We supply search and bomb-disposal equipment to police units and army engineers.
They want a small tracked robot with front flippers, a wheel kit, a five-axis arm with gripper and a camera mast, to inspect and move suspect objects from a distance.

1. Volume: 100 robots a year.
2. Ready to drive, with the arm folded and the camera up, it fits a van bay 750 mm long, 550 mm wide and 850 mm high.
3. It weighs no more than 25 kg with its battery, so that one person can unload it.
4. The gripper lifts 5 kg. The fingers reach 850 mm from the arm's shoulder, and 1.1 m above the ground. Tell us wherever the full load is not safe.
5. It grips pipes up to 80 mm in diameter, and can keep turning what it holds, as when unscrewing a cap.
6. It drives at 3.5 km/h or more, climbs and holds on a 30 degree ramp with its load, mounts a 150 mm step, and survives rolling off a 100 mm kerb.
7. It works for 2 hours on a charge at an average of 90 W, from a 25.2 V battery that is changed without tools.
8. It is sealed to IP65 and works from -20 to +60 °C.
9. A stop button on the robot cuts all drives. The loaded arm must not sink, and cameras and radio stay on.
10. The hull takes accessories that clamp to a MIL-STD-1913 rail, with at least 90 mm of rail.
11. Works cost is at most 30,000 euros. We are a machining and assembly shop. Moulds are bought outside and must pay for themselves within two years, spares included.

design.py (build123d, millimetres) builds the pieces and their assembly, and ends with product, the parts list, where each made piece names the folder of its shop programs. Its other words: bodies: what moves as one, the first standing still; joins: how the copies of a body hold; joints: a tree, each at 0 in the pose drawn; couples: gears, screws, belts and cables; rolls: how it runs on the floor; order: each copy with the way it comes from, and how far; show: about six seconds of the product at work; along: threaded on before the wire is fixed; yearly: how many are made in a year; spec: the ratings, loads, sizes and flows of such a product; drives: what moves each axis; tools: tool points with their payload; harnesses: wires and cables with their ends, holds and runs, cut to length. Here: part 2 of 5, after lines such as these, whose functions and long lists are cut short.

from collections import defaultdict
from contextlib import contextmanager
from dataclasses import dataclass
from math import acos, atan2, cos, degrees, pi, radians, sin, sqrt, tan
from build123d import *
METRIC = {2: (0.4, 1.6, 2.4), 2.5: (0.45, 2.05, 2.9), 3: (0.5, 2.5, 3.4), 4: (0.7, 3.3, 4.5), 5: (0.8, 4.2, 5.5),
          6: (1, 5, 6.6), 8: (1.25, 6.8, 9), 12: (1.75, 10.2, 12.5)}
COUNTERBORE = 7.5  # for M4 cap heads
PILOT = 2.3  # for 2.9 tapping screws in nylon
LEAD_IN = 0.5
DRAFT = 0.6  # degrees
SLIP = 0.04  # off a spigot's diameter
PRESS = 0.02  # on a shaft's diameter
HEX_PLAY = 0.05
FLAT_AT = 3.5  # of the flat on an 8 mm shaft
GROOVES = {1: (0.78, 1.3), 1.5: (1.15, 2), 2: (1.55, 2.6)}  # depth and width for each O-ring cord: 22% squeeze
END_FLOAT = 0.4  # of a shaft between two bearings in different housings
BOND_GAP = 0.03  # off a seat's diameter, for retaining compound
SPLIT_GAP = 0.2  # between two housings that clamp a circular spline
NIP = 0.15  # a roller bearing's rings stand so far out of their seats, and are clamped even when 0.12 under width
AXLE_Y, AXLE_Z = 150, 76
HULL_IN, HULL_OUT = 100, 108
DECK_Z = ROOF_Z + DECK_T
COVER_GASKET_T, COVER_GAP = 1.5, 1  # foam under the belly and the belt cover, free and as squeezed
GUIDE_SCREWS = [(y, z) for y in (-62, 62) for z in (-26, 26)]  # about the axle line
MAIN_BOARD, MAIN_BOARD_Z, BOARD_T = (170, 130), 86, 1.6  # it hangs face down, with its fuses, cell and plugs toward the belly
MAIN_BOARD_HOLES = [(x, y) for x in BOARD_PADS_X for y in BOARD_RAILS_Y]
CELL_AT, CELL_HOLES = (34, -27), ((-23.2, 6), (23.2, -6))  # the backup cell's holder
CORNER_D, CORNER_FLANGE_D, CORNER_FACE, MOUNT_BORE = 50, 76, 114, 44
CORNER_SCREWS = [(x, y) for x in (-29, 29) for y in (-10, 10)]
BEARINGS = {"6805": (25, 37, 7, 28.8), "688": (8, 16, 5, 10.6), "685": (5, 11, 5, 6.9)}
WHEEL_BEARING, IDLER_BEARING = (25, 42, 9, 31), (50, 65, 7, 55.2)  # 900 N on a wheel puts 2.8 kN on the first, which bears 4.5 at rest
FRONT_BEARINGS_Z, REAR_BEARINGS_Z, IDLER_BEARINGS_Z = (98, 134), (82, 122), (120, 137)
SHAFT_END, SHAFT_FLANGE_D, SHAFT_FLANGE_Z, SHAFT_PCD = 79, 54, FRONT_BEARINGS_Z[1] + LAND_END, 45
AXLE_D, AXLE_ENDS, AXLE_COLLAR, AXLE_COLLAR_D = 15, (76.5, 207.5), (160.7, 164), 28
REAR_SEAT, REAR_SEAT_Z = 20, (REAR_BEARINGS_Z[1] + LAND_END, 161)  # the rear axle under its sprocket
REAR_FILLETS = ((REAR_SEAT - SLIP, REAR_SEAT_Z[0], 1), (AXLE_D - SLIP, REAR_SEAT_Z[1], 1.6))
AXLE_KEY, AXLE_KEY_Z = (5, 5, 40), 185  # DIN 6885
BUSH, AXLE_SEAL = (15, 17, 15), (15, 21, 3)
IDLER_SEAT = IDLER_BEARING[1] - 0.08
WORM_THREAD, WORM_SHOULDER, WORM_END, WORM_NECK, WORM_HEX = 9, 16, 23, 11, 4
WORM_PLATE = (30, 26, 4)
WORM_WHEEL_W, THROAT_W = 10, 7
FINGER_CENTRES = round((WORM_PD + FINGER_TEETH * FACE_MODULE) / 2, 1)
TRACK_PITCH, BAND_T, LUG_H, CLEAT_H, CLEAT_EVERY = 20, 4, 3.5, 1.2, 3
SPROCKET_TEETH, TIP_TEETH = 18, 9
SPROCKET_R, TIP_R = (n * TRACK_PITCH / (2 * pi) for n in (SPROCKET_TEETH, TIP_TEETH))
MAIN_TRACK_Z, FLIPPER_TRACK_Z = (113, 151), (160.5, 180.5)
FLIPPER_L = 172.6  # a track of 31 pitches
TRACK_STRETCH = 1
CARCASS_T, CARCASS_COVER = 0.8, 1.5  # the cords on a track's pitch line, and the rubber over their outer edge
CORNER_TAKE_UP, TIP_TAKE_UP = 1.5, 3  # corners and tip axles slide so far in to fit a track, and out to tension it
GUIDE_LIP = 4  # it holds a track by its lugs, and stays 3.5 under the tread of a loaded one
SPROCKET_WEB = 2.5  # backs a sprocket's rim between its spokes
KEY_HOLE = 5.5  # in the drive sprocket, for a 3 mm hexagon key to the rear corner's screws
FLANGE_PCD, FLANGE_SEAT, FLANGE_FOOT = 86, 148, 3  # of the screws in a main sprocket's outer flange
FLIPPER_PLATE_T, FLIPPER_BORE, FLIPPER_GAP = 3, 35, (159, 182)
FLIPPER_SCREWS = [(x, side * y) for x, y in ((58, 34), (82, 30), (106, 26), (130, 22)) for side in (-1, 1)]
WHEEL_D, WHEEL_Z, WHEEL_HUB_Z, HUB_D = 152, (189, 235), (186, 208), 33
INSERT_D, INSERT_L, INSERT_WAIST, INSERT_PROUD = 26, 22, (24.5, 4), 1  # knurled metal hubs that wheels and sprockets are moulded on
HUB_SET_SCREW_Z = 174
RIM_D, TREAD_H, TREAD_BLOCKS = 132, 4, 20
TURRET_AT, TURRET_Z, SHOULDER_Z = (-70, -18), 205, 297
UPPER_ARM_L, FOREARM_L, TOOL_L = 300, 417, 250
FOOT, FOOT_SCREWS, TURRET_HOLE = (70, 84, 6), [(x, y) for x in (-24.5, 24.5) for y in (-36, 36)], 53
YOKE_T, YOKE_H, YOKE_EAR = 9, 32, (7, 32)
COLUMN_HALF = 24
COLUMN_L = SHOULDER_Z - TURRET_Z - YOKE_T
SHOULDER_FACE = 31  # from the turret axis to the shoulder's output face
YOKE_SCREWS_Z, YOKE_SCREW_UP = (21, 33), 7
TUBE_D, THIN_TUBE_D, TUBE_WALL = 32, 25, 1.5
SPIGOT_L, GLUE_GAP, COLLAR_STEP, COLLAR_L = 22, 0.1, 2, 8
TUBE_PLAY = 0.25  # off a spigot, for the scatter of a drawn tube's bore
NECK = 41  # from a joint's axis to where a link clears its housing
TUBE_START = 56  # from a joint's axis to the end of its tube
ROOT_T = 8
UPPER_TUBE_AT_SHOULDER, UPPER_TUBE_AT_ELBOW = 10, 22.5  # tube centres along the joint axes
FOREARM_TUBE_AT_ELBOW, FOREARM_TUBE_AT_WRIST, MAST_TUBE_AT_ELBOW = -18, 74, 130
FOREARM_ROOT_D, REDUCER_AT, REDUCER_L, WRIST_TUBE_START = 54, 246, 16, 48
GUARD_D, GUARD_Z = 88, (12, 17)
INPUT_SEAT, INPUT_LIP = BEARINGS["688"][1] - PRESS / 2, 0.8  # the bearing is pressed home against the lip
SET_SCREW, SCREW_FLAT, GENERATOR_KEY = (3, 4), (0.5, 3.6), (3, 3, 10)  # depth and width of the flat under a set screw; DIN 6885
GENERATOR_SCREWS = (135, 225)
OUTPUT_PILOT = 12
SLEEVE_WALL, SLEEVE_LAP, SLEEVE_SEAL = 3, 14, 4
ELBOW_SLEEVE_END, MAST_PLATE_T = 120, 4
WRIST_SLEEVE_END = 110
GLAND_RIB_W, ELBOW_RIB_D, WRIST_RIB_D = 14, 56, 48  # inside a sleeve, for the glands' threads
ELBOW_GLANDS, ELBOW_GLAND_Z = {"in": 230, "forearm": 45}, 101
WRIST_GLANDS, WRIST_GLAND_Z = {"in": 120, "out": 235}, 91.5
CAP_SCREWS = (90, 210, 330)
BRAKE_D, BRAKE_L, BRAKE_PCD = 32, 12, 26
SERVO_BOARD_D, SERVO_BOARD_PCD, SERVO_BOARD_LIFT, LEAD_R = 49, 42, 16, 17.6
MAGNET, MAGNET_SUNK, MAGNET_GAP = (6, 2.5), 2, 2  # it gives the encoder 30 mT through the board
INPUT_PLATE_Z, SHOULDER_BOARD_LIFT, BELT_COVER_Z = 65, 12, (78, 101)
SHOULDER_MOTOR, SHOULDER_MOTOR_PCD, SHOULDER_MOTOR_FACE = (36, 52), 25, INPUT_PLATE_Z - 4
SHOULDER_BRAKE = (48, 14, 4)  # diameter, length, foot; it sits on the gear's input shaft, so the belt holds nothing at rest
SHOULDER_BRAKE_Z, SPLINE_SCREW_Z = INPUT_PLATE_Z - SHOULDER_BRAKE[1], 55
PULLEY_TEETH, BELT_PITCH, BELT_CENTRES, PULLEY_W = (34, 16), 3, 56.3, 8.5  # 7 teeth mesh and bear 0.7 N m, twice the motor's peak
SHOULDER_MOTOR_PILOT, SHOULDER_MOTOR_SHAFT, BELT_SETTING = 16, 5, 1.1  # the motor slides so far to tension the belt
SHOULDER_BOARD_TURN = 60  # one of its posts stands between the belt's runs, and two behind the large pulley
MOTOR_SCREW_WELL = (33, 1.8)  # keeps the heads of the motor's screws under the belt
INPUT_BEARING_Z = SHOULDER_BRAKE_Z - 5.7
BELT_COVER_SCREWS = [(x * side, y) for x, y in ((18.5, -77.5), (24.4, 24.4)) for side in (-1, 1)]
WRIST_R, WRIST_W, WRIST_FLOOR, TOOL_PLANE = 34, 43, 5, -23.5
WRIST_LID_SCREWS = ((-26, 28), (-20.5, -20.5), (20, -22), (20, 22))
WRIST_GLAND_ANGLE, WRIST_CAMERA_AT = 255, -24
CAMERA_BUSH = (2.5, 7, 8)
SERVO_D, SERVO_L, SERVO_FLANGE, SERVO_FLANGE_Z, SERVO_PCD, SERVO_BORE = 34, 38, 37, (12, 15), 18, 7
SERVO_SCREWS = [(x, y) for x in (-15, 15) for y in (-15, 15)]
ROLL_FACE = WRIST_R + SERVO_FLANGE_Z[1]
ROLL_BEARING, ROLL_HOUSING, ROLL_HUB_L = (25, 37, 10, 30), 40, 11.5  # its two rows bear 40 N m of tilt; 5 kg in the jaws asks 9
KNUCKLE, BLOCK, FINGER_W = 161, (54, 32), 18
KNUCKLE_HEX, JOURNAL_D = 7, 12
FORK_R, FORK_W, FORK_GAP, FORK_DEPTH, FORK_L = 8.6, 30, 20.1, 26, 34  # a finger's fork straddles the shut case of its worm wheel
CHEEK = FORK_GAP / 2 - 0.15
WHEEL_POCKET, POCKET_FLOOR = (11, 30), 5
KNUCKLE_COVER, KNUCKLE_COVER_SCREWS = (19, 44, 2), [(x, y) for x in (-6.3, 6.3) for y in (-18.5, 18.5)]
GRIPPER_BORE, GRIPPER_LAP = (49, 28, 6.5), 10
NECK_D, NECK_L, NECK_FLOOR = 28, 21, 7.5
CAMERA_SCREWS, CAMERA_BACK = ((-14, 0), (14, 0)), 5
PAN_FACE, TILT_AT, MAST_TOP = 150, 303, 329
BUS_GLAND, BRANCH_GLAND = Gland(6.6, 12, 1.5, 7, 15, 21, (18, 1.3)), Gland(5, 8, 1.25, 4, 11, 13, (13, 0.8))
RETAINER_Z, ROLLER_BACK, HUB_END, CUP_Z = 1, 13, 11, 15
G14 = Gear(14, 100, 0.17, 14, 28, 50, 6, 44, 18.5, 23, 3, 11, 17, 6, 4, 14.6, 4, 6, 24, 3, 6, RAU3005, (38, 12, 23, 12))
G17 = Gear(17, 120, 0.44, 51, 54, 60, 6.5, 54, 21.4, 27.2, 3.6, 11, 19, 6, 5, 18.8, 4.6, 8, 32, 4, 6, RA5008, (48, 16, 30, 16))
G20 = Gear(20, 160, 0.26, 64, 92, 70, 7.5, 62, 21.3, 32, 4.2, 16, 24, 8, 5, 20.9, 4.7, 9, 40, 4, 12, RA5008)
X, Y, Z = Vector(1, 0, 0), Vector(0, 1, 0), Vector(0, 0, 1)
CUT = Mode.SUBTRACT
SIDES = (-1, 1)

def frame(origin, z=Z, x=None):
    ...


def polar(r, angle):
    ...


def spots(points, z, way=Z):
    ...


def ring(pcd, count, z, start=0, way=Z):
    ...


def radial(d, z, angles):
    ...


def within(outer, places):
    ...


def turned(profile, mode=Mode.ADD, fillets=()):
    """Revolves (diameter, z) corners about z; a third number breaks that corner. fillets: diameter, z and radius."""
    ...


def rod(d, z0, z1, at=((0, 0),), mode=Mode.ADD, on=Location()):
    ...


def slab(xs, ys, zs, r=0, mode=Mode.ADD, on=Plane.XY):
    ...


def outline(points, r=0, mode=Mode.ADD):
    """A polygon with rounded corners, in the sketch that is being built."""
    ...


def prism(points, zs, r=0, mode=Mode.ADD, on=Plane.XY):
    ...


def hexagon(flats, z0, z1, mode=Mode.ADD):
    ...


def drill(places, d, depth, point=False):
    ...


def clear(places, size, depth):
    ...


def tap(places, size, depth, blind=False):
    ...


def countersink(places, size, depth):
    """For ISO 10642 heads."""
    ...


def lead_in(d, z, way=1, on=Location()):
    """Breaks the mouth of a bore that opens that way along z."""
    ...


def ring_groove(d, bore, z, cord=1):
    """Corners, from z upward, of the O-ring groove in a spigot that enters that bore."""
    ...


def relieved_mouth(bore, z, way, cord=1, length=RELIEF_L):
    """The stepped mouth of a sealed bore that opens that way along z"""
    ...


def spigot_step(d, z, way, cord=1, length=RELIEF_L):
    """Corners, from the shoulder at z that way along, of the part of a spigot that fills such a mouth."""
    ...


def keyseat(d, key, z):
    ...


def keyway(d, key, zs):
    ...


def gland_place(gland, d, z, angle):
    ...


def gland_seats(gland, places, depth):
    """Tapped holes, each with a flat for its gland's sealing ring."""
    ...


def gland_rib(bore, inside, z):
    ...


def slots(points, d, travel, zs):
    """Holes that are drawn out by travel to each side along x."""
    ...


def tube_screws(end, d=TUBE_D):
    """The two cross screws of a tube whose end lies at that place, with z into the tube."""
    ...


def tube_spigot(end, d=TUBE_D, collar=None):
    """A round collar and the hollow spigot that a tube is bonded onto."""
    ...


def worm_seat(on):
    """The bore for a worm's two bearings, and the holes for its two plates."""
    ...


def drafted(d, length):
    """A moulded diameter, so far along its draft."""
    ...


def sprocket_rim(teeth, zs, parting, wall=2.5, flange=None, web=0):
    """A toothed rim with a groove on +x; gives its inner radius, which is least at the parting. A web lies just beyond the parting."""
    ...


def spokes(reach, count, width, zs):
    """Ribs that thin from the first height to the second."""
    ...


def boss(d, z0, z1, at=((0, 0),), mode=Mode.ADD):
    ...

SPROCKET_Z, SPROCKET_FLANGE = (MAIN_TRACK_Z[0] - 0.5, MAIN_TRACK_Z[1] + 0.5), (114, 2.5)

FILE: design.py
FLIPPER_SPROCKET_Z = FLIPPER_TRACK_Z[0], FLIPPER_GAP[1] - 1


def main_sprocket_rim(parting):
    return sprocket_rim(SPROCKET_TEETH, SPROCKET_Z, parting, flange=SPROCKET_FLANGE, web=SPROCKET_WEB)


def round_web(sprocket, z):
    """Blends both sides of the web that begins at z into rim, spokes and hub"""
    sides = sprocket.faces().filter_by(Plane.XY).filter_by_position(Axis.Z, z - 0.1, z + SPROCKET_WEB + 0.1)
    fillet(sides.edges(), SPROCKET_WEB / 2)


FLANGE_SCREWS = [polar(FLANGE_PCD / 2, 60 * k) for k in range(6)]
FLANGE_BOSS_CORE = FLANGE_SEAT - 10


def flange_bosses(z):
    """One on each spoke from z up, cored from both ends."""
    boss(7.4, z, FLANGE_SEAT, FLANGE_SCREWS)
    boss(3.6, z, FLANGE_BOSS_CORE, FLANGE_SCREWS, CUT)
    boss(PILOT + 0.05, FLANGE_SEAT, FLANGE_BOSS_CORE + 2, FLANGE_SCREWS, CUT)


def make_sprocket_flange():
    """Screwed on after the main track, which it keeps from running off outward"""
    (d, thick), face = SPROCKET_FLANGE, SPROCKET_Z[1]
    with BuildPart() as flange:
        rod(d, face, face + thick)
        rod(FLANGE_PCD - 12, face, face + thick, mode=CUT)
        boss(10, face, FLANGE_SEAT, FLANGE_SCREWS)
        boss(6.2, face + thick, FLANGE_SEAT + FLANGE_FOOT, FLANGE_SCREWS, CUT)
        clear(spots(FLANGE_SCREWS, FLANGE_SEAT + FLANGE_FOOT), 3, FLANGE_FOOT)
    return flange.part


def hub_outline(length):
    """Corners of a metal hub's outside; its waist locks it in the moulding."""
    d, width = INSERT_WAIST
    low, high = (INSERT_L - width) / 2, (INSERT_L + width) / 2
    return [(INSERT_D, 0, 0.3), (INSERT_D, low), (d, low), (d, high), (INSERT_D, high), (INSERT_D, length, 0.3)]


def metal_hub(length, mouth=((AXLE_D, 0, LEAD_IN),)):
    turned([*mouth, *hub_outline(length), (AXLE_D, length, LEAD_IN)])
    keyway(AXLE_D, AXLE_KEY, (0, length))


def hub_room(z):
    """Leaves free what the metal hub that begins at z takes up."""
    turned([(0, z), *[(d, z + up) for d, up, *_ in hub_outline(INSERT_L)], (0, z + INSERT_L)], CUT)


def make_hub_insert():
    with BuildPart() as insert:
        metal_hub(INSERT_L)
    return insert.part


SPROCKET_HUB_Z = REAR_SEAT_Z[0]


def hub_set_screws(d):
    return radial(d, HUB_SET_SCREW_Z - SPROCKET_HUB_Z, (120, 240))


def make_sprocket_hub():
    """Carries the drive sprocket and spaces the wheel; its set screws keep it on the axle when the wheel is off"""
    step = REAR_SEAT_Z[1] + 2.5 - SPROCKET_HUB_Z
    with BuildPart() as hub:
        metal_hub(WHEEL_HUB_Z[0] - SPROCKET_HUB_Z, [(AXLE_D, step, LEAD_IN), (REAR_SEAT, step), (REAR_SEAT, 0, REAR_FILLETS[0][2])])
        tap(hub_set_screws(INSERT_D), 4, 7)
    return hub.part


def moulded_hub(z):
    """The ends of the boss round the metal hub that begins at z."""
    return z + INSERT_PROUD, z + INSERT_L - INSERT_PROUD


BELL_D, BELL_Z = CORNER_D + 3, 129  # inside of the drive sprocket's bell, which covers the corner's seal


def make_drive_sprocket():
    low, high = moulded_hub(SPROCKET_HUB_Z)
    with BuildPart() as sprocket:
        reach = main_sprocket_rim(BELL_Z)
        with BuildPart(mode=Mode.PRIVATE) as star:
            spokes(reach, 6, 3, (BELL_Z, high))
            turned([(0, BELL_Z), (2 * SPROCKET_R, BELL_Z), (2 * SPROCKET_R, FLANGE_SEAT - 1), (FLANGE_PCD - 10, FLANGE_SEAT - 1),
                    (HUB_D + 6, high - 1), (0, high - 1)], Mode.INTERSECT)
        add(star.part)
        boss(BELL_D + 5, BELL_Z, low + 2.5)
        boss(BELL_D, BELL_Z, low, mode=CUT)
        boss(HUB_D, low, high)
        flange_bosses(BELL_Z)
        round_web(sprocket, BELL_Z)
        boss(KEY_HOLE, low + SPROCKET_WEB, BELL_Z, CORNER_SCREWS, CUT)  # the corner is clamped through these once the track is taut
        hub_room(SPROCKET_HUB_Z)
    return sprocket.part


IDLER_WEB_Z = (sum(IDLER_BEARINGS_Z) + IDLER_BEARING[2]) / 2  # midway between the bearings


def make_idler_sprocket():
    _, seat, width, _ = IDLER_BEARING
    first, second = IDLER_BEARINGS_Z
    with BuildPart() as sprocket:
        spokes(main_sprocket_rim(IDLER_WEB_Z), 6, 3, (IDLER_WEB_Z, second + width))
        flange_bosses(IDLER_WEB_Z)
        for mouth, floor in ((first, first + width), (second + width, second)):
            boss(seat + 6, IDLER_WEB_Z, mouth)
            boss(seat - 3, floor, IDLER_WEB_Z, mode=CUT)
            rod(IDLER_SEAT, mouth, floor, mode=CUT)
            lead_in(IDLER_SEAT, mouth, mouth - floor)
        round_web(sprocket, IDLER_WEB_Z)
    return sprocket.part


def make_flipper_sprocket():
    """Its web and spokes stand 3.8 clear of the screw heads on the flipper's hub."""
    rim, hub = FLIPPER_SPROCKET_Z, moulded_hub(AXLE_COLLAR[1])
    with BuildPart() as sprocket:
        spokes(sprocket_rim(SPROCKET_TEETH, rim, hub[0], web=SPROCKET_WEB), 9, 2.8, (hub[0], rim[1]))
        boss(HUB_D, *hub)
        round_web(sprocket, hub[0])
        hub_room(AXLE_COLLAR[1])
    return sprocket.part


def make_tip_idler():
    zs = FLIPPER_GAP[0] + 0.5, FLIPPER_GAP[1] - 0.5
    with BuildPart() as idler:
        spokes(sprocket_rim(TIP_TEETH, zs, zs[0], 2), TIP_TEETH, 3, zs)  # one under each groove
        rod(BUSH[1] + 6, *zs)
        rod(BUSH[1] + GLUE_GAP, *zs, mode=CUT)
    return idler.part


def make_tip_axle():
    length = FLIPPER_GAP[1] - FLIPPER_GAP[0]
    with BuildPart() as axle:
        turned([(0, 0), (AXLE_D - SLIP, 0, LEAD_IN), (AXLE_D - SLIP, length, LEAD_IN), (0, length)])
        tap([frame((0, 0, 0), -Z), frame((0, 0, length))], 4, 7, blind=True)
    return axle.part


def belt_shape(r1, r2, centres, mode=Mode.ADD):
    """Two circles, at the origin and on +x, and what lies between their tangents."""
    a = degrees(acos((r1 - r2) / centres))
    (x1, y1), (x2, y2) = polar(r1, a), polar(r2, a)
    with BuildSketch() as shape:
        with BuildLine():
            ThreePointArc((x1, y1), (-r1, 0), (x1, -y1))
            Line((x1, -y1), (centres + x2, -y2))
            ThreePointArc((centres + x2, -y2), (centres + r2, 0), (centres + x2, y2))
            Line((centres + x2, y2), (x1, y1))
        make_face()
    add(shape.sketch, mode=mode)


def track_places(r1, r2, centres, pitch):
    """Evenly spaced places on a track's pitch line, x outward, from the back of the first wheel."""
    a = acos((r1 - r2) / centres)
    first, straight, second = r1 * (pi - a), centres * sin(a), r2 * a
    length = 2 * (first + straight + second)
    count = round(length / pitch)
    places = []
    for k in range(count):
        run, side = min(k, count - k) * length / count, 1 if 2 * k <= count else -1
        along = min(max(run - first, 0), straight)
        if along < straight:
            turn = max(pi - run / r1, a)
            x, y = r1 * cos(turn) + along * sin(a), r1 * sin(turn) - along * cos(a)
        else:
            turn = a - (run - first - straight) / r2
            x, y = centres + r2 * cos(turn), r2 * sin(turn)
        places.append(Location((x, side * y), side * degrees(turn)))
    return places


def make_carcass(r2, fitted, width):
    """A track's endless layer of cords, drawn as one band"""
    with BuildPart() as band:
        with BuildSketch():
            for side, mode in ((1, Mode.ADD), (-1, CUT)):
                belt_shape(SPROCKET_R + side * CARCASS_T / 2, r2 + side * CARCASS_T / 2, fitted - TRACK_STRETCH, mode)
        extrude(amount=width - CARCASS_COVER)
    return band.part


def track(r2, fitted, width):
    """As moulded: it lies in its sprockets by what it stretches."""
    half, centres, cords = BAND_T / 2, fitted - TRACK_STRETCH, make_carcass(r2, fitted, width)
    with BuildPart() as belt:
        with BuildSketch():
            belt_shape(SPROCKET_R + half, r2 + half, centres)
            belt_shape(SPROCKET_R - half, r2 - half, centres, CUT)
            with Locations(*track_places(SPROCKET_R, r2, centres, TRACK_PITCH)):  # drive lugs
                Polygon((-half - LUG_H, -2), (-half + 0.4, -4), (-half + 0.4, 4), (-half - LUG_H, 2), align=None)
            with Locations(*track_places(SPROCKET_R, r2, centres, CLEAT_EVERY * TRACK_PITCH)):
                Polygon((half - 0.5, -4), (half + CLEAT_H, -2), (half + CLEAT_H, 2), (half - 0.5, 4), align=None)
        extrude(amount=width)
        add(cords, mode=CUT)
    return belt.part


MAIN_TRACK = SPROCKET_R, 2 * AXLE_Y, MAIN_TRACK_Z[1] - MAIN_TRACK_Z[0]
FLIPPER_TRACK = TIP_R, FLIPPER_L, FLIPPER_TRACK_Z[1] - FLIPPER_TRACK_Z[0]


def make_main_track():
    return track(*MAIN_TRACK)


def make_flipper_track():
    return track(*FLIPPER_TRACK)


SKID = BAND_T / 2 + LUG_H + 0.5  # from a track's pitch line to the guide that its lugs slide on
GUIDE_FOOT, GUIDE_HALF, GUIDE_FACE = 4, 84, MAIN_TRACK_Z[1] + 0.5


def make_track_guide():
    """Skids under both runs of a main track, with a lip that steadies it between the sprockets."""
    top, half, lip = SPROCKET_R - SKID, GUIDE_HALF, GUIDE_FACE
    with BuildPart() as guide:
        slab((-half, half), (-top + 1, top - 1), (lip - 3, lip))
        for x, way in ((-30, 1), (0, -1), (30, 1)):  # truss windows
            prism([(x - 23, -way * 40), (x + 23, -way * 40), (x, way * 40)], (lip - 3, lip), 3, CUT)
        for side in SIDES:
            skid = [(x, side * y) for x, y in ((-half - 8, top - 3.2), (-half - 8, top - 1.8), (-half, top), (half, top), (half + 8, top - 1.8), (half + 8, top - 3.2))]
            rib = [(side * GUIDE_SCREWS[0][0] + x, y * (top - 1)) for x, y in ((-1.4, -1), (1.4, -1), (1.4, 1), (-1.4, 1))]
            for corners in (skid, rib):
                with BuildSketch(Plane((0, 0, lip), X, -Z)) as wall:
                    outline(corners)
                extrude(wall.sketch, lip - HULL_OUT, taper=DRAFT)
            end = [(half, top - 3.2), (half, top), (half - 12, top + GUIDE_LIP)]
            prism([(x, side * y) for x, y in end + [(-x, y) for x, y in end[::-1]]], (lip, lip + 1.6), 1)
        boss(14, lip, HULL_OUT, GUIDE_SCREWS)
        boss(9, lip, HULL_OUT + GUIDE_FOOT, GUIDE_SCREWS, CUT)
        clear(spots(GUIDE_SCREWS, HULL_OUT + GUIDE_FOOT), 4, GUIDE_FOOT)
    return guide.part


def make_flipper_plate():
    thick = FLIPPER_PLATE_T
    with BuildPart() as plate:
        with BuildSketch():
            belt_shape(SPROCKET_R - 0.5, TIP_R - 0.5, FLIPPER_L)
            Circle(FLIPPER_BORE / 2, mode=CUT)
            with PolarLocations(39, 5, 80, 250):  # lightening holes behind the wheel
                Circle(11, mode=CUT)
            with Locations((FLIPPER_L, 0)):
                with PolarLocations(17, 7):
                    Circle(5.5, mode=CUT)
            with Locations((134, 0)):
                SlotOverall(26, 7, rotation=90, mode=CUT)
        extrude(amount=thick)
        clear(spots(FLIPPER_SCREWS, thick), 3, thick)
        slots([(FLIPPER_L, 0)], METRIC[4][2], TIP_TAKE_UP, (0, thick))
        clear(ring(SHAFT_PCD, 6, thick), 4, thick)
    return plate.part


def make_flipper_guide():
    """Spaces a flipper's plates and backs its track"""
    with BuildPart() as guide:
        with BuildSketch(Plane.XY.offset(FLIPPER_GAP[0])):
            belt_shape(SPROCKET_R - SKID, TIP_R - SKID, FLIPPER_L)
            belt_shape(SPROCKET_R - SKID - 4, TIP_R - SKID - 4, FLIPPER_L, CUT)
            for x, y in ((66, 38), (122, 28)):
                with Locations((x, 0)):
                    Rectangle(3, 2 * y)
            with Locations(*FLIPPER_SCREWS):
                Circle(5)
            with Locations((94, 0)):
                Rectangle(96, 2 * SPROCKET_R, mode=Mode.INTERSECT)
        extrude(amount=FLIPPER_GAP[1] - FLIPPER_GAP[0])
        drill(spots(FLIPPER_SCREWS, FLIPPER_GAP[1]), PILOT, FLIPPER_GAP[1] - FLIPPER_GAP[0])
    return guide.part


TYRE_W = WHEEL_Z[1] - WHEEL_Z[0]


def make_wheel_rim():
    (inner, outer), (hub_in, hub_out) = WHEEL_Z, moulded_hub(WHEEL_HUB_Z[0])
    back, front, bore = inner + 11, inner + 13.5, RIM_D - 5.5  # of the dish
    with BuildPart() as rim:
        turned([(0, hub_in), (HUB_D - 0.5, hub_in), (HUB_D, back), (bore, back), (bore + 0.3, inner), (RIM_D, inner),
                (drafted(RIM_D, TYRE_W), outer, LEAD_IN), (bore + 0.7, outer, LEAD_IN), (bore, front, 1),
                (HUB_D + 1, front), (HUB_D - 0.5, hub_out), (0, hub_out)])
        spokes(bore / 2, 6, 2, (back + 1, inner + 1))  # ribs behind the dish
        hub_room(WHEEL_HUB_Z[0])
    return rim.part


def make_tyre():
    """Three staggered rows of blocks on a crowned band."""
    half, top = TYRE_W / 2, WHEEL_D / 2
    base = top - TREAD_H
    with BuildPart() as tyre:
        rod(2 * base, -half, half)
        for z0, z1, shift in ((-half, -9, 0), (-6, 6, 0.5), (9, half, 0)):
            with BuildSketch(Plane.XY.offset(z0)):
                with PolarLocations(0, TREAD_BLOCKS, 360 / TREAD_BLOCKS * shift):
                    Polygon((base - 1, -9), (top + 1, -7), (top + 1, 7), (base - 1, 9), align=None)
            extrude(amount=z1 - z0)
        turned([(RIM_D, -half), (2 * base - 3, -half), (WHEEL_D - 3, -half + 3), (WHEEL_D, -half + 9),
                (WHEEL_D, half - 9), (WHEEL_D - 3, half - 3), (2 * base - 3, half), (drafted(RIM_D, TYRE_W), half)], Mode.INTERSECT)
    return tyre.part


# ======== Strain wave joints

def retainer_screws(g, z):
    return ring(g.flange - 6.5, 6, z, 0, -Z)


def link_screws(g, z):
    return ring(g.link_pcd, g.link_screws, z, 180 / g.link_screws, -Z)


def boss_screws(g, z):
    return ring(g.boss_pcd, g.boss_screws, z)


def generator_place(g):
    """At the shoulder the wave generator's hub points into the cup."""
    return Pos(0, 0, g.seat) if g.stator else frame((0, 0, g.back), -Z, X)


def generator_screws(g, d):
    return radial(d, g.width + g.hub_h / 2, GENERATOR_SCREWS)


def generator_flats(g):
    return within(generator_place(g), generator_screws(g, g.shaft - 2 * SCREW_FLAT[0]))


def sleeve_screws(g):
    """Every hole gets a screw, whose thread lock seals it. At the wrist the forearm's neck leaves room for four."""
    return radial(g.case, g.rear - SLEEVE_LAP + 4, (30, 90, 270, 330) if g is G14 else (30, 90, 150, 210, 270, 330))


def gear_seats(g):
    """The bore of a gear housing: seats for the roller bearing and the circular spline, and their screws."""
    front, back, seat, waist = g.face, ROLLER_BACK, g.roller[1], round(g.teeth_d + 2.5)
    step = [(g.abutment, CUP_Z + 1), (waist, CUP_Z + 1)] if g.abutment > waist else []
    floor = g.split + SPLIT_GAP - GROOVES[1][0]
    mouth = [(g.od, floor, 0.3), (g.od + 3, floor), (g.od + 3, g.split)] if g.stator else [(g.od, g.split - LEAD_IN), (g.od + 2 * LEAD_IN, g.split)]
    turned([(0, front), (seat + 0.6, front), (seat, front + 0.3), (seat, back), (g.abutment, back), *step,
            (waist, g.seat), (g.od, g.seat), *mouth, (0, g.split)], CUT)
    tap(retainer_screws(g, front), 2.5, 7.5, blind=True)
    tap(ring(g.pcd, g.spline_screws, g.seat), 3, 9, blind=True)


def output_hub(g):
    seat, width = BEARINGS["685"][1] - PRESS / 2, BEARINGS["685"][2]
    with BuildPart() as hub:
        turned([(0, -2), (OUTPUT_PILOT - SLIP, -2, LEAD_IN), (OUTPUT_PILOT - SLIP, 0), (g.bore + 5, 0, LEAD_IN), (g.bore + 5, g.roller_z),
                (g.bore, g.roller_z), (g.bore, HUB_END, LEAD_IN), (seat, HUB_END, 0.3), (seat, HUB_END - width), (9, HUB_END - width),
                (9, HUB_END - width - 1), (0, HUB_END - width - 1)])
        tap(link_screws(g, 0), g.link_thread, HUB_END)
        tap(boss_screws(g, HUB_END), g.boss_thread, HUB_END)
    return hub.part


def clamp_disc(g):
    """Clamps the roller bearing's inner ring and centres the flexspline."""
    with BuildPart() as disc:
        turned([(8, HUB_END + NIP), (g.bore - SLIP, HUB_END + NIP, 0.3), (g.bore - SLIP, ROLLER_BACK), (g.bore + 5, ROLLER_BACK), (g.bore + 5, CUP_Z - 0.5),
                (g.boss, CUP_Z - 0.5), (g.boss, CUP_Z), (g.boss_bore - SLIP, CUP_Z), (g.boss_bore - SLIP, CUP_Z + 2.5, 0.3), (8, CUP_Z + 2.5)])
        clear(boss_screws(g, CUP_Z), g.boss_thread, CUP_Z - HUB_END)
    return disc.part


def retainer(g):
    """Clamps the roller bearing's outer ring and carries the seal. Sizes 17 and 20 share bearing, seal and retainer."""
    seal = g.bore + 12
    lip = [(g.abutment, g.roller_z), (g.abutment, RETAINER_Z + 3.5), (seal, RETAINER_Z + 3.5)] if seal > g.roller[1] else [(seal, g.roller_z)]
    with BuildPart() as cap:
        turned([(seal, RETAINER_Z, 0.3), (g.flange, RETAINER_Z, 0.3), (g.flange, g.roller_z), *lip])
        countersink(retainer_screws(g, RETAINER_Z), 2.5, g.roller_z - RETAINER_Z)
    return cap.part


def board_posts(z):
    return ring(SERVO_BOARD_PCD, 3, z, 90)


def motor_housing(g):
    stator, seat, spigot, lap = g.stator[0] + SLIP, INPUT_SEAT, g.case - 2 * SLEEVE_WALL - SLIP, g.rear - SLEEVE_LAP
    stop = g.stator_z + 3.5 + g.stator[1]
    with BuildPart() as housing:
        turned([(g.od, g.split + SPLIT_GAP, LEAD_IN), (g.case, g.split + SPLIT_GAP, LEAD_IN), (g.case, lap, LEAD_IN), *spigot_step(spigot, lap, 1),
                *ring_groove(spigot, spigot + SLIP, g.rear - SLEEVE_SEAL), (spigot, g.rear, LEAD_IN),
                (seat - 3, g.rear), (seat - 3, g.rear - INPUT_LIP), (seat, g.rear - INPUT_LIP), (seat, g.wall, 0.3), (stator - 1, g.wall), (stator - 1, stop),
                (stator, stop), (stator, g.back, 0.3), (g.od, g.back)])
        drill(ring(g.pcd, 6, g.rear), 3.2, g.rear - g.back)
        tap(ring(BRAKE_PCD, 2, g.rear), 2.5, g.rear - g.wall)
        tap(board_posts(g.rear), 2.5, g.rear - g.wall, blind=stator < SERVO_BOARD_PCD)
        drill(spots([(0, -LEAD_R)], g.rear), 6.2, g.rear - g.wall + 1)  # the stator's leads
        tap(sleeve_screws(g), 4, (g.case - stator) / 2 + 1)
    return housing.part


def input_shaft(g, seat, middle, bearing_z, board_z):
    """From the pilot bearing through the wave generator's seat to the rear bearing and the encoder magnet."""
    pilot, journal, pocket, end = BEARINGS["685"][0], BEARINGS["688"][0], MAGNET[0] + 0.05, board_z - MAGNET_GAP - MAGNET[1] + MAGNET_SUNK
    neck = [(6, HUB_END), (6, CUP_Z + 5), (seat, CUP_Z + 5, 0.3)] if seat > 6 else [(seat, HUB_END)]
    turned([(0, HUB_END - 5), (pilot, HUB_END - 5, LEAD_IN), (pilot, HUB_END), *neck, *middle, (journal, middle[-1][1]), (journal, end, 0.3),
            (pocket, end), (pocket, end - MAGNET_SUNK), (0, end - MAGNET_SUNK)])
    slab((FLAT_AT, journal), (-journal, journal), (bearing_z + 6, end), mode=CUT)  # flat for the brake hub or pulley
    for flat in generator_flats(g):
        slab((-SCREW_FLAT[1] / 2, SCREW_FLAT[1] / 2), (-seat, seat), (0, 1), mode=CUT, on=Plane(flat))


def rotor_shaft(g):
    plug, seat, shoulder = g.shaft - BOND_GAP, g.stator[3] - SLIP, g.hub_top + g.stator[1] + 1
    middle = [(plug, g.hub_top), (seat, g.hub_top, LEAD_IN), (seat, shoulder), (seat + 2, shoulder), (seat + 2, g.wall - 1), (10, g.wall - 1),
              (10, g.bearing_z - END_FLOAT)]
    with BuildPart() as shaft:
        input_shaft(g, plug, middle, g.wall, g.rear + SERVO_BOARD_LIFT)
    return shaft.part


GENERATOR_KEY_Z = G20.back - (G20.width + G20.hub_h) / 2


def make_shoulder_input_shaft():
    middle = [(G20.shaft, G20.back), (10.5, G20.back), (10.5, INPUT_BEARING_Z - END_FLOAT)]
    with BuildPart() as shaft:
        input_shaft(G20, G20.shaft, middle, INPUT_BEARING_Z, INPUT_PLATE_Z + SHOULDER_BOARD_LIFT)
        keyseat(G20.shaft, GENERATOR_KEY, GENERATOR_KEY_Z)
    return shaft.part


def make_output_hub_14():
    return output_hub(G14)


def make_output_hub_17():
    return output_hub(G17)


def make_output_hub_20():
    return output_hub(G20)


def make_clamp_disc_14():
    return clamp_disc(G14)


def make_clamp_disc_17():
    return clamp_disc(G17)


def make_clamp_disc_20():
    return clamp_disc(G20)


def make_retainer_14():
    return retainer(G14)


def make_retainer_20():
    return retainer(G20)


def make_motor_housing_14():
    return motor_housing(G14)


def make_motor_housing_17():
    return motor_housing(G17)


def make_rotor_shaft_14():
    return rotor_shaft(G14)


def make_rotor_shaft_17():
    return rotor_shaft(G17)


LEAD_NOTCH = (12, 15.5)  # width, and its distance from the board's centre


def make_servo_board():
    with BuildPart() as board:
        rod(SERVO_BOARD_D, 0, BOARD_T)
        slab((-LEAD_NOTCH[0] / 2, LEAD_NOTCH[0] / 2), (-SERVO_BOARD_D, -LEAD_NOTCH[1]), (0, BOARD_T), 1, CUT)
        drill(board_posts(BOARD_T), 2.7, BOARD_T)
    return board.part


def make_main_board():
    with BuildPart() as board:
        slab((-MAIN_BOARD[0] / 2, MAIN_BOARD[0] / 2), (-MAIN_BOARD[1] / 2, MAIN_BOARD[1] / 2), (0, BOARD_T), 3)
        drill(spots(MAIN_BOARD_HOLES, BOARD_T), 3.2, BOARD_T)
        drill(within(Pos(CELL_AT), spots(CELL_HOLES, BOARD_T)), 2.6, BOARD_T)
    return board.part


# ======== Turret and shoulder

FOOT_BASE, FOOT_BORE = TURRET_Z - DECK_Z, G17.case - 2 * SLEEVE_WALL


def make_turret_foot():
    lap = G17.rear - SLEEVE_LAP
    with BuildPart() as foot:
        slab((-FOOT[0] / 2, FOOT[0] / 2), (-FOOT[1] / 2, FOOT[1] / 2), (FOOT_BASE - FOOT[2], FOOT_BASE), 10)
        rod(G17.case, lap, FOOT_BASE)
        rod(FOOT_BORE, lap, FOOT_BASE, mode=CUT)
        relieved_mouth(FOOT_BORE, lap, -1)
        rod(FOOT_BORE + 3, FOOT_BASE - GROOVES[1.5][0], FOOT_BASE, mode=CUT)  # seat of the O-ring
        clear(spots(FOOT_SCREWS, FOOT_BASE), 5, FOOT[2])
        clear(sleeve_screws(G17), 4, SLEEVE_WALL + 1)
    return foot.part


def make_turret_housing():
    with BuildPart() as housing:
        turned([(0, G17.face), (G17.flange, G17.face, LEAD_IN), (G17.flange, CUP_Z + 1), (G17.case - 8, CUP_Z + 7), (G17.case - 8, G17.seat - 7),
                (G17.case, G17.seat - 3), (G17.case, G17.split, LEAD_IN), (0, G17.split)])
        gear_seats(G17)
    return housing.part


YOKE_SCREWS = [frame((z - SHOULDER_FACE, side * (COLUMN_HALF + YOKE_EAR[0]), -YOKE_T - YOKE_SCREW_UP), Y * side) for side in SIDES for z in YOKE_SCREWS_Z]


def make_turret_yoke():
    """Sits on the turret's output; its two ears take the shoulder housing."""
    middle = sum(YOKE_SCREWS_Z) / 2 - SHOULDER_FACE
    with BuildPart() as yoke:
        rod(G17.case + 8, -YOKE_T, 0)
        for side in SIDES:
            slab((middle - YOKE_EAR[1] / 2, middle + YOKE_EAR[1] / 2), (side * (COLUMN_HALF + SLIP), side * (COLUMN_HALF + YOKE_EAR[0])), (-YOKE_H, -YOKE_T), 2)
        rod(OUTPUT_PILOT, -YOKE_T, 0, mode=CUT)
        clear(link_screws(G17, -YOKE_T), 4, YOKE_T)
        drill(link_screws(G17, -YOKE_T), COUNTERBORE, 5)
        countersink(YOKE_SCREWS, 5, YOKE_EAR[0])  # the ears are too stiff to clamp, so the cones carry the moment without play
    return yoke.part


def shoulder_outline(inset=0, length=COLUMN_L, mode=Mode.ADD):
    """The round head on its column, in the sketch that is being built."""
    with BuildSketch() as shape:
        Circle(G20.case / 2 - inset)
        with Locations((0, -(length - inset) / 2)):
            RectangleRounded(2 * (COLUMN_HALF - inset), length - inset, 1)
        fillet(shape.vertices().filter_by(lambda v: -40 < v.Y < -20), 20 + inset)
    add(shape.sketch, mode=mode)


def make_shoulder_housing():
    front = G20.face
    with BuildPart() as housing:
        with BuildSketch(Plane.XY.offset(front)):
            shoulder_outline()
        extrude(amount=G20.split - front)
        gear_seats(G20)
        rod(SHOULDER_MOTOR[0] + 2, front + 2.5, G20.split, [(0, -BELT_CENTRES)], CUT)
        tap([frame((side * COLUMN_HALF, YOKE_SCREW_UP - COLUMN_L, z), X * side) for side in SIDES for z in YOKE_SCREWS_Z], 5, 8.5, blind=True)
    return housing.part


SHOULDER_MOTOR_SCREWS = within(Pos(0, -BELT_CENTRES), ring(SHOULDER_MOTOR_PCD, 3, INPUT_PLATE_Z - MOTOR_SCREW_WELL[1], 30))
SHOULDER_LEADS = (0, -BELT_CENTRES + 14)

def make_shoulder_input_plate():
    """Closes the gear, and carries the input bearing, the brake, the motor and the board."""
    seat, front = INPUT_SEAT, G20.split + SPLIT_GAP
    with BuildPart() as plate:
        with BuildSketch(Plane.XY.offset(front)):
            shoulder_outline(length=COLUMN_L - 0.5)
        extrude(amount=INPUT_PLATE_Z - front)
        for d, z in ((G20.od, G20.back), (54, INPUT_BEARING_Z), (seat, INPUT_BEARING_Z + BEARINGS["688"][2]), (13, INPUT_PLATE_Z)):
            rod(d, front, z, mode=CUT)
        rod(SHOULDER_BRAKE[0] + 0.1, SHOULDER_BRAKE_Z, INPUT_PLATE_Z, mode=CUT)
        lead_in(SHOULDER_BRAKE[0] + 0.1, INPUT_PLATE_Z)
        lead_in(G20.od, front, -1)
        lead_in(seat, INPUT_BEARING_Z, -1)
        rod(SHOULDER_MOTOR[0] + 2, front, SHOULDER_MOTOR_FACE, [(0, -BELT_CENTRES)], CUT)
        rod(SHOULDER_MOTOR_PILOT + BELT_SETTING, front, INPUT_PLATE_Z, [(0, -BELT_CENTRES)], CUT)
        drill(spots([(0, -BELT_CENTRES)], INPUT_PLATE_Z), *MOTOR_SCREW_WELL)
        drill(spots([SHOULDER_LEADS], INPUT_PLATE_Z), 8.5, INPUT_PLATE_Z - SHOULDER_MOTOR_FACE)
        drill(SHOULDER_MOTOR_SCREWS, 3 + BELT_SETTING, INPUT_PLATE_Z - SHOULDER_MOTOR_FACE)
        clear(ring(G20.pcd, G20.spline_screws, INPUT_PLATE_Z), 3, INPUT_PLATE_Z - G20.back)
        drill(ring(G20.pcd, G20.spline_screws, INPUT_PLATE_Z), 6.5, INPUT_PLATE_Z - SPLINE_SCREW_Z)
        tap(within(Rot(0, 0, SHOULDER_BOARD_TURN), board_posts(SHOULDER_BRAKE_Z)), 2.5, SHOULDER_BRAKE_Z - INPUT_BEARING_Z)
        tap(spots(BELT_COVER_SCREWS, INPUT_PLATE_Z), 3, 7, blind=True)
    return plate.part


GLAND_INSERT, GLAND_BOSS = (BUS_GLAND.thread, 15, 5), 21
BELT_COVER_GLANDS = {"in": frame((4, 2, BELT_COVER_Z[1] + 2), Z, X), "out": radial(70, BELT_COVER_Z[1] - 11, [215])[0]}


def make_belt_cover_gasket():
    with BuildPart() as gasket:
        with BuildSketch():
            shoulder_outline(0, COLUMN_L - 0.5)
            shoulder_outline(3, COLUMN_L - 0.5, CUT)
            with Locations(*BELT_COVER_SCREWS):
                Circle(2.6, mode=CUT)
        extrude(amount=COVER_GASKET_T)
    return gasket.part


def make_belt_cover():
    (flat, crown), rim = BELT_COVER_Z, INPUT_PLATE_Z + COVER_GAP
    with BuildPart() as cover:
        for inset, mode in ((0, Mode.ADD), (2, CUT)):
            with BuildSketch(Plane.XY.offset(rim)):
                shoulder_outline(inset, COLUMN_L - 0.5)
            extrude(amount=flat - inset - rim, mode=mode)
            if mode == Mode.ADD:
                chamfer(cover.edges().group_by(Axis.Z)[-1], 0.8)
                for gland in BELT_COVER_GLANDS.values():
                    rod(GLAND_BOSS, -14, 0, on=gland)
            turned([(0, flat - 3), (66 - 2 * inset, flat - 3), (52 - 2 * inset, crown - 2 * inset, 3), (0, crown - 2 * inset)], mode)
        rod(7.5, rim, flat + 1, BELT_COVER_SCREWS)
        rod(5.2, INPUT_PLATE_Z, rim, BELT_COVER_SCREWS)  # feet that set the gasket's squeeze
        drill(spots(BELT_COVER_SCREWS, crown), 6.5, crown - flat - 1)
        clear(spots(BELT_COVER_SCREWS, flat + 1), 3, flat + 1 - INPUT_PLATE_Z)
        drill(BELT_COVER_GLANDS.values(), BUS_GLAND.thread + 0.3, 13)
        drill(BELT_COVER_GLANDS.values(), GLAND_INSERT[1] + GLUE_GAP, GLAND_INSERT[2])
    return cover.part


# ======== Links: x runs along each link, z along its joint

def tube_end(x, z, way=1):
    return frame((x, 0, z), X * way, Z)


UPPER_ROOT_END = tube_end(TUBE_START, UPPER_TUBE_AT_SHOULDER)
ELBOW_END = tube_end(-TUBE_START, UPPER_TUBE_AT_ELBOW, -1)
FOREARM_ROOT_END = tube_end(TUBE_START - 12, FOREARM_TUBE_AT_ELBOW)
WRIST_END = tube_end(-WRIST_TUBE_START, FOREARM_TUBE_AT_WRIST, -1)
MAST_ROOT_END = tube_end(TUBE_START, MAST_TUBE_AT_ELBOW)
NECK_HALF = TUBE_D / 2 + COLLAR_STEP
PAN_FOOT_L = 8
TUBES = {"upper arm": (TUBE_D, UPPER_ARM_L - 2 * TUBE_START), "forearm": (TUBE_D, REDUCER_AT - FOREARM_ROOT_END.position.X),
         "wrist": (THIN_TUBE_D, FOREARM_L - WRIST_TUBE_START - REDUCER_AT - REDUCER_L), "mast": (TUBE_D, PAN_FACE - PAN_FOOT_L - TUBE_START)}


def lug(d, reach, half, zs):
    """A round boss with a straight neck along x, blended into it."""
    with BuildSketch(Plane.XY.offset(zs[0])) as shape:
        Circle(d / 2)
        with Locations((reach / 2, 0)):
            Rectangle(abs(reach), 2 * half)
        fillet(shape.vertices().filter_by(lambda v: abs(abs(v.Y) - half) < 0.01 and abs(v.X - reach) > 0.01), 10)
    extrude(shape.sketch, zs[1] - zs[0])


CLIP_SCREW, CLIP_REACH, CLIP_T = frame((32, -8, -ROOT_T), -Z, X), 8, 1


def make_upper_arm_root():
    reach = TUBE_START - COLLAR_L
    with BuildPart() as root:
        lug(58, reach, NECK_HALF, (-ROOT_T, 0))
        slab((NECK, reach), (-NECK_HALF, NECK_HALF), (0, UPPER_TUBE_AT_SHOULDER))
        rod(2 * NECK_HALF, NECK - TUBE_START, -COLLAR_L, on=UPPER_ROOT_END)
        tube_spigot(UPPER_ROOT_END)
        rod(OUTPUT_PILOT, -ROOT_T, 0, mode=CUT)
        clear(link_screws(G20, -ROOT_T), 4, ROOT_T)
        drill(link_screws(G20, -ROOT_T), COUNTERBORE, 4)
        tap([CLIP_SCREW], 3, ROOT_T)
    return root.part


def link_tube(name):
    d, length = TUBES[name]
    with BuildPart() as tube:
        rod(d, 0, length)
        rod(d - 2 * TUBE_WALL, 0, length, mode=CUT)
        clear(tube_screws(Location(), d) + tube_screws(frame((0, 0, length), -Z, X), d), 4, 3)
    return tube.part


def make_upper_arm_tube():
    return link_tube("upper arm")


def make_forearm_tube():
    return link_tube("forearm")


def make_wrist_tube():
    return link_tube("wrist")


MAST_GROMMET = radial(TUBE_D, 32, [90])[0]
GROMMET_HOLE, GROMMET_SUNK = 9, 4


def make_mast_tube():
    with BuildPart() as tube:
        add(link_tube("mast"))
        drill([MAST_GROMMET], GROMMET_HOLE, GROMMET_SUNK)
    return tube.part


def make_elbow_housing():
    with BuildPart() as housing:
        lug(G17.case, COLLAR_L - TUBE_START, NECK_HALF, (G17.face, G17.split))
        lug(G17.flange, COLLAR_L - TUBE_START, NECK_HALF, (G17.face, CUP_Z + 4))
        tube_spigot(ELBOW_END, collar=TUBE_D + 2)
        gear_seats(G17)
    return housing.part


MAST_PLATE_SCREWS = radial(G17.case, ELBOW_SLEEVE_END - 4, (80, 170, 260, 350))
ELBOW_GLAND_PLACES = [gland_place(BUS_GLAND, G17.case, ELBOW_GLAND_Z, angle) for angle in ELBOW_GLANDS.values()]


def make_elbow_sleeve():
    """Covers the elbow's brake and board, and carries the mast."""
    lap, bore = G17.rear - SLEEVE_LAP, G17.case - 2 * SLEEVE_WALL
    with BuildPart() as sleeve:
        turned([(bore, lap), (G17.case, lap, LEAD_IN), (G17.case, ELBOW_SLEEVE_END, LEAD_IN), (bore, ELBOW_SLEEVE_END)])
        relieved_mouth(bore, lap, -1)
        relieved_mouth(bore, ELBOW_SLEEVE_END, 1)
        gland_rib(bore, ELBOW_RIB_D, ELBOW_GLAND_Z)
        clear(sleeve_screws(G17) + MAST_PLATE_SCREWS, 4, SLEEVE_WALL + 1)
        gland_seats(BUS_GLAND, ELBOW_GLAND_PLACES, BUS_GLAND.stud)
    return sleeve.part


ROOT_CUP_D, ROOT_FLOOR, EYE_W = 46, 4, 22
ELBOW_CAP_SCREWS = radial(FOREARM_ROOT_D, 4.5, (90, 180))


def make_forearm_root():
    outer = 2 * FOREARM_TUBE_AT_ELBOW
    with BuildPart() as root:
        lug(FOREARM_ROOT_D, FOREARM_ROOT_END.position.X - COLLAR_L, NECK_HALF, (outer, 0))
        with BuildSketch(Plane.XY.offset(outer)) as eye:  # lug for a lowering rope
            Circle(FOREARM_ROOT_D / 2)
            with Locations((0, -22)):
                SlotOverall(40, 20, rotation=90)
            fillet(eye.vertices().filter_by(lambda v: -28 < v.Y < -20), 7)
        extrude(amount=EYE_W)
        drill(spots([(0, -33)], outer, -Z), 9, EYE_W)
        tube_spigot(FOREARM_ROOT_END)
        rod(ROOT_CUP_D, outer, -ROOT_FLOOR, mode=CUT)
        rod(OUTPUT_PILOT, -ROOT_FLOOR, 0, mode=CUT)
        clear(link_screws(G17, -ROOT_FLOOR), 4, ROOT_FLOOR)
        clear(within(Pos(0, 0, outer), ELBOW_CAP_SCREWS), 3, 5)
    return root.part


def make_elbow_cap():
    with BuildPart() as cap:
        turned([(0, -3), (ROOT_CUP_D - 6, -3), (FOREARM_ROOT_D - 2, -1), (FOREARM_ROOT_D - 2, 0), (ROOT_CUP_D - 0.2, 0),
                (ROOT_CUP_D - 0.2, 8, LEAD_IN), (ROOT_CUP_D - 4, 8), (ROOT_CUP_D - 4, -1), (0, -1)])
        for screw in ELBOW_CAP_SCREWS:  # lugs
            slab((-5.5, 3.5), (-3.5, 3.5), (-15, -5.5), on=Plane(screw))
        drill(ELBOW_CAP_SCREWS, PILOT, 14)
    return cap.part


REDUCER_ENDS = (frame((0, 0, 0), -Z, X), TUBE_D), (frame((0, 0, REDUCER_L), Z, X), THIN_TUBE_D)


def make_forearm_collar():
    """Joins the forearm's thick and thin tubes."""
    thick, thin = (d - 2 * TUBE_WALL - TUBE_PLAY for d in (TUBE_D, THIN_TUBE_D))
    ring_d, end = 2 * NECK_HALF, REDUCER_L + SPIGOT_L
    with BuildPart() as collar:
        turned([(20, -SPIGOT_L), (thick, -SPIGOT_L, LEAD_IN), (thick, 0), (ring_d, 0, 1), (ring_d, REDUCER_L, 3), (thin, REDUCER_L),
                (thin, end, LEAD_IN), (13, end), (13, 4), (20, 4)])
        for place, d in REDUCER_ENDS:
            tap(tube_screws(place, d), 4, 8)
    return collar.part


WRIST_GLAND_PLACES = {gland: gland_place(gland, G14.case, WRIST_GLAND_Z, WRIST_GLANDS[way]) for gland, way in ((BUS_GLAND, "in"), (BRANCH_GLAND, "out"))}
WRIST_CAP_SCREWS = radial(G14.case, WRIST_SLEEVE_END - 3.2, CAP_SCREWS)
WRIST_CAP_STEP, WRIST_CAP_SEAL = 5.5, WRIST_SLEEVE_END - 9.3


def make_wrist_sleeve():
    """The forearm's end: it covers the wrist's brake and board."""
    lap, half, bore = G14.rear - SLEEVE_LAP, THIN_TUBE_D / 2 + COLLAR_STEP, G14.case - 2 * SLEEVE_WALL
    with BuildPart() as sleeve:
        rod(G14.case, lap, WRIST_SLEEVE_END)
        lug(G14.case, COLLAR_L - WRIST_TUBE_START, half, (FOREARM_TUBE_AT_WRIST - half, FOREARM_TUBE_AT_WRIST + half))
        tube_spigot(WRIST_END, THIN_TUBE_D)
        rod(bore, lap, WRIST_SLEEVE_END, mode=CUT)
        relieved_mouth(bore, lap, -1)
        relieved_mouth(bore, WRIST_SLEEVE_END, 1, 1.5, WRIST_CAP_STEP)
        clear(sleeve_screws(G14), 4, SLEEVE_WALL + 1)
        clear(WRIST_CAP_SCREWS, 3, SLEEVE_WALL + 1)
        gland_rib(bore, WRIST_RIB_D, WRIST_GLAND_Z)
        for gland, place in WRIST_GLAND_PLACES.items():
            gland_seats(gland, [place], BUS_GLAND.stud)
    return sleeve.part


def make_wrist_cap():
    end, tip, bore = WRIST_SLEEVE_END, WRIST_CAP_SEAL - 1.2, G14.case - 2 * SLEEVE_WALL - 0.2
    with BuildPart() as cap:
        turned([(0, end + 2), (G14.case - 8, end + 2), (G14.case, end + 1), (G14.case, end), *spigot_step(bore, end, -1, 1.5, WRIST_CAP_STEP),
                *ring_groove(bore, bore + 0.2, WRIST_CAP_SEAL, 1.5)[::-1], (bore, tip, 0.3), (bore - 5, tip), (bore - 5, end - 0.5), (0, end - 0.5)])
        for angle in CAP_SCREWS:  # screw lugs
            slab((bore / 2 - 8.5, bore / 2 - 1.5), (-3.5, 3.5), (end - 6.5, end), on=Plane.XY.rotated((0, 0, angle)))
        drill(WRIST_CAP_SCREWS, PILOT, 10.3)
    return cap.part


def make_wrist_housing():
    """The wrist's gear housing, with the disc that shields the joint from knocks."""
    with BuildPart() as housing:
        turned([(0, G14.face), (GUARD_D - 8, G14.face), (GUARD_D, GUARD_Z[0]), (GUARD_D, GUARD_Z[1], LEAD_IN), (G14.case, GUARD_Z[1]),
                (G14.case, G14.split, LEAD_IN), (0, G14.split)])
        gear_seats(G14)
    return housing.part


# ======== Wrist body and gripper: x runs along the tool

ROLL_SERVO = frame((ROLL_FACE, 0, TOOL_PLANE), -X, Z)
WRIST_CAMERA = frame((WRIST_CAMERA_AT, WRIST_R, TOOL_PLANE), Y, Z)
WRIST_GLAND = gland_place(BRANCH_GLAND, 2 * WRIST_R, TOOL_PLANE, WRIST_GLAND_ANGLE)


def make_wrist_body():
    with BuildPart() as body:
        with BuildSketch(Plane.XY.offset(-WRIST_W)):
            Circle(WRIST_R)
            outline([(0, 0), polar(WRIST_R, -62), (WRIST_R, -20.5), (WRIST_R, 20.5), polar(WRIST_R, 62)])  # seat of the roll actuator
            with Locations((-WRIST_R / 2, WRIST_R / 2)):  # seat of the camera
                Rectangle(WRIST_R, WRIST_R)
        extrude(amount=WRIST_W)
        fillet(body.edges().filter_by(Axis.Z).sort_by(lambda e: e.center().Y - e.center().X)[-1], 5)
        with BuildSketch(Plane.XY.offset(-WRIST_W)) as room:
            outline([(25, -13.5), (25, 13.5), (9, 23), (-29.5, 23), (-29.5, -6), (-8, -29.5), (8, -29.5)], 7)
        extrude(amount=WRIST_W - WRIST_FLOOR, mode=CUT)
        rod(SERVO_D + 0.1, SERVO_FLANGE_Z[1], SERVO_L + 1, mode=CUT, on=ROLL_SERVO)
        tap(within(ROLL_SERVO, spots(SERVO_SCREWS, SERVO_FLANGE_Z[1], -Z)), 3, 6, blind=True)
        rod(OUTPUT_PILOT, -WRIST_FLOOR, 0, mode=CUT)
        countersink(link_screws(G14, -WRIST_FLOOR), 3, WRIST_FLOOR)
        tap(spots(WRIST_LID_SCREWS, -WRIST_W, -Z), 3, 6, blind=True)
        tap(within(WRIST_CAMERA, spots(CAMERA_SCREWS, 0)), 3, 6, blind=True)
        drill([WRIST_CAMERA], CAMERA_BUSH[1], 14)  # the camera's lead
        gland_seats(BRANCH_GLAND, [WRIST_GLAND], 8)
    return body.part


def make_wrist_lid():
    with BuildPart() as lid:
        with BuildSketch() as shape:
            Circle(WRIST_R)
            outline([(0, 0), polar(WRIST_R, -62), (WRIST_R, -20.5), (WRIST_R, 20.5), polar(WRIST_R, 62)])
            with Locations((-WRIST_R / 2, WRIST_R / 2)):
                Rectangle(WRIST_R, WRIST_R)
            fillet(shape.vertices().sort_by(lambda v: v.Y - v.X)[-1], 5)
        extrude(amount=-3)
        turned([(0, -5), (34, -5), (46, -3), (0, -3)])
        clear(spots(WRIST_LID_SCREWS, 0), 3, 3)
    return lid.part


def make_roll_housing():
    """Sits on the roll actuator's case and holds the bearing that takes the gripper's tilting moment off it."""
    half, seat, front, back = ROLL_HOUSING / 2, ROLL_BEARING[1] - PRESS, -ROLL_BEARING[2], SERVO_FLANGE_Z[0]
    with BuildPart() as housing:
        slab((-half, half), (-half, half), (front, back), 5)
        for d, mouth, way in ((SERVO_D + SLIP, back, 1), (seat, front, -1)):
            rod(d, 0, mouth, mode=CUT)
            lead_in(d, mouth, way)
        clear(spots(SERVO_SCREWS, back), 3, back - front)
    return housing.part


def make_roll_hub():
    """Runs in the roll bearing, between the actuator's output and the gripper."""
    seat, shoulder, end = ROLL_BEARING[0] + PRESS / 2, -ROLL_BEARING[2], -ROLL_HUB_L
    with BuildPart() as hub:
        turned([(9, end - 2), (OUTPUT_PILOT - SLIP, end - 2, 0.3), (OUTPUT_PILOT - SLIP, end), (NECK_D, end), (NECK_D, shoulder), (seat, shoulder), (seat, 0, 0.3), (9, 0)])
        clear(ring(SERVO_PCD, 4, 0, 45), 3, ROLL_HUB_L)
    return hub.part


GRIP_NECK = KNUCKLE - ROLL_FACE  # gripper pieces: z runs from the knuckles back to the roll actuator
GRIPPER_SCREWS = [frame((side * BLOCK[0] / 2, y, WORM_END + GRIPPER_LAP / 2), X * side) for side in SIDES for y in (-4.5, 4.5)]
BLOCK_SIDES = [frame((side * BLOCK[0] / 2, 0, 0), X * side, Y * side) for side in SIDES]


def make_gripper_housing():
    """A round neck, bolted metal to metal on the roll hub, and a hollow body round the motor."""
    (wide, thick), (long, across, r) = (size / 2 for size in BLOCK), GRIPPER_BORE
    end = GRIP_NECK - ROLL_HUB_L
    floor, shoulder = end - NECK_FLOOR, end - NECK_L
    with BuildPart() as housing:
        slab((-wide, wide), (-thick, thick), (WORM_END, shoulder), 8)
        turned([(0, shoulder), (NECK_D + 3.5, shoulder), (NECK_D + 3.5, floor + 3), (NECK_D, floor + 3), (NECK_D, end), (0, end)])
        slab((-5, 5), (shoulder - 12, shoulder - 3), (-wide - 3, wide + 3), 3, on=Plane.YZ)  # ears on the shoulder
        for side in SIDES:  # ribs along both faces
            slab((side * 8, side * 12), (WORM_END + 12, shoulder - 5), (-thick - 1.5, thick + 1.5), 1.5, on=Plane.XZ)
        slab((-long / 2, long / 2), (-across / 2, across / 2), (WORM_END, shoulder - 3), r, CUT)
        rod(NECK_D - 0.5, WORM_END, floor, mode=CUT)
        rod(OUTPUT_PILOT, floor, end, mode=CUT)
        clear(ring(SERVO_PCD, 4, end, 45), 3, NECK_FLOOR)
        clear(GRIPPER_SCREWS, 4, 4)
    return housing.part


def make_gripper_block():
    """The greased case of the worm and both its wheels."""
    (wide, thick), (long, across, r), (slot, window) = (size / 2 for size in BLOCK), GRIPPER_BORE, (size / 2 for size in WHEEL_POCKET)
    plate, room = WORM_PLATE[0] / 2 + 0.5, FORK_R + 0.6
    with BuildPart() as block:
        slab((0.05 - long / 2, long / 2 - 0.05), (0.05 - across / 2, across / 2 - 0.05), (WORM_END, WORM_END + GRIPPER_LAP), r)  # enters the housing
        slab((-plate, plate), (-thick, thick), (WORM_END, WORM_END + GRIPPER_LAP), mode=CUT)
        slab((-wide, wide), (-thick, thick), (-WORM_END, WORM_END))
        for side, face in zip(SIDES, BLOCK_SIDES):
            slab((-slot, slot), (-window, window), (POCKET_FLOOR - wide, 0), 3.2, CUT, Plane(face))
            recess = [(FINGER_CENTRES - room, room), (2 * wide, room), (2 * wide, -2 * WORM_END), (plate, -2 * WORM_END), (plate, -14), (FINGER_CENTRES - room, -7.5)]
            knuckle = frame((side * FINGER_CENTRES, 0, 0), Y)
            rod(JOURNAL_D, -thick, thick, mode=CUT, on=knuckle)
            for way in SIDES:
                prism([(side * x, z) for x, z in recess], (way * CHEEK, way * thick), 6.5, CUT, Plane.XZ)  # for the finger's fork
                lead_in(JOURNAL_D, way * CHEEK, way, knuckle)
            tap(within(face, spots(KNUCKLE_COVER_SCREWS, 0)), 2.5, 5, blind=True)
        worm_seat(Location())
        tap(GRIPPER_SCREWS, 4, wide - plate)
    return block.part


BLISTER_DEPTH = 4.4


def make_knuckle_cover():
    """Shuts the pocket through which a worm wheel is fitted and greased."""
    (wide, long, thick), slot = KNUCKLE_COVER, WHEEL_POCKET[0] / 2
    with BuildPart() as cover:
        slab((-wide / 2, wide / 2), (-long / 2, long / 2), (0, thick), 3)
        slab((-slot - 1.5, slot + 1.5), (-13.5, 13.5), (thick, BLISTER_DEPTH + 1.2), 4.5)
        slab((-slot, slot), (-12, 12), (0, BLISTER_DEPTH), 3.2, CUT)
        clear(spots(KNUCKLE_COVER_SCREWS, thick), 2.5, thick)
    return cover.part


def make_knuckle_shaft():
    """Takes a worm wheel's torque out to its finger."""
    with BuildPart() as shaft:
        hexagon(KNUCKLE_HEX, -FORK_W / 2, FORK_W / 2)
    return shaft.part


JOURNAL_Z = WORM_WHEEL_W / 2 + 0.05, FORK_GAP / 2 - 0.05
JOURNAL_SEAL = JOURNAL_Z[0] + 2.5


def make_knuckle_journal():
    """Turns with the shaft in the block's cheek, which its O-ring seals"""
    (inner, outer), d = JOURNAL_Z, JOURNAL_D - SLIP
    with BuildPart() as journal:
        turned([(0, inner), (d, inner, 0.3), *ring_groove(d, JOURNAL_D, JOURNAL_SEAL), (d, outer, 0.2), (0, outer)])
        hexagon(KNUCKLE_HEX + HEX_PLAY, inner, outer, CUT)
    return journal.part
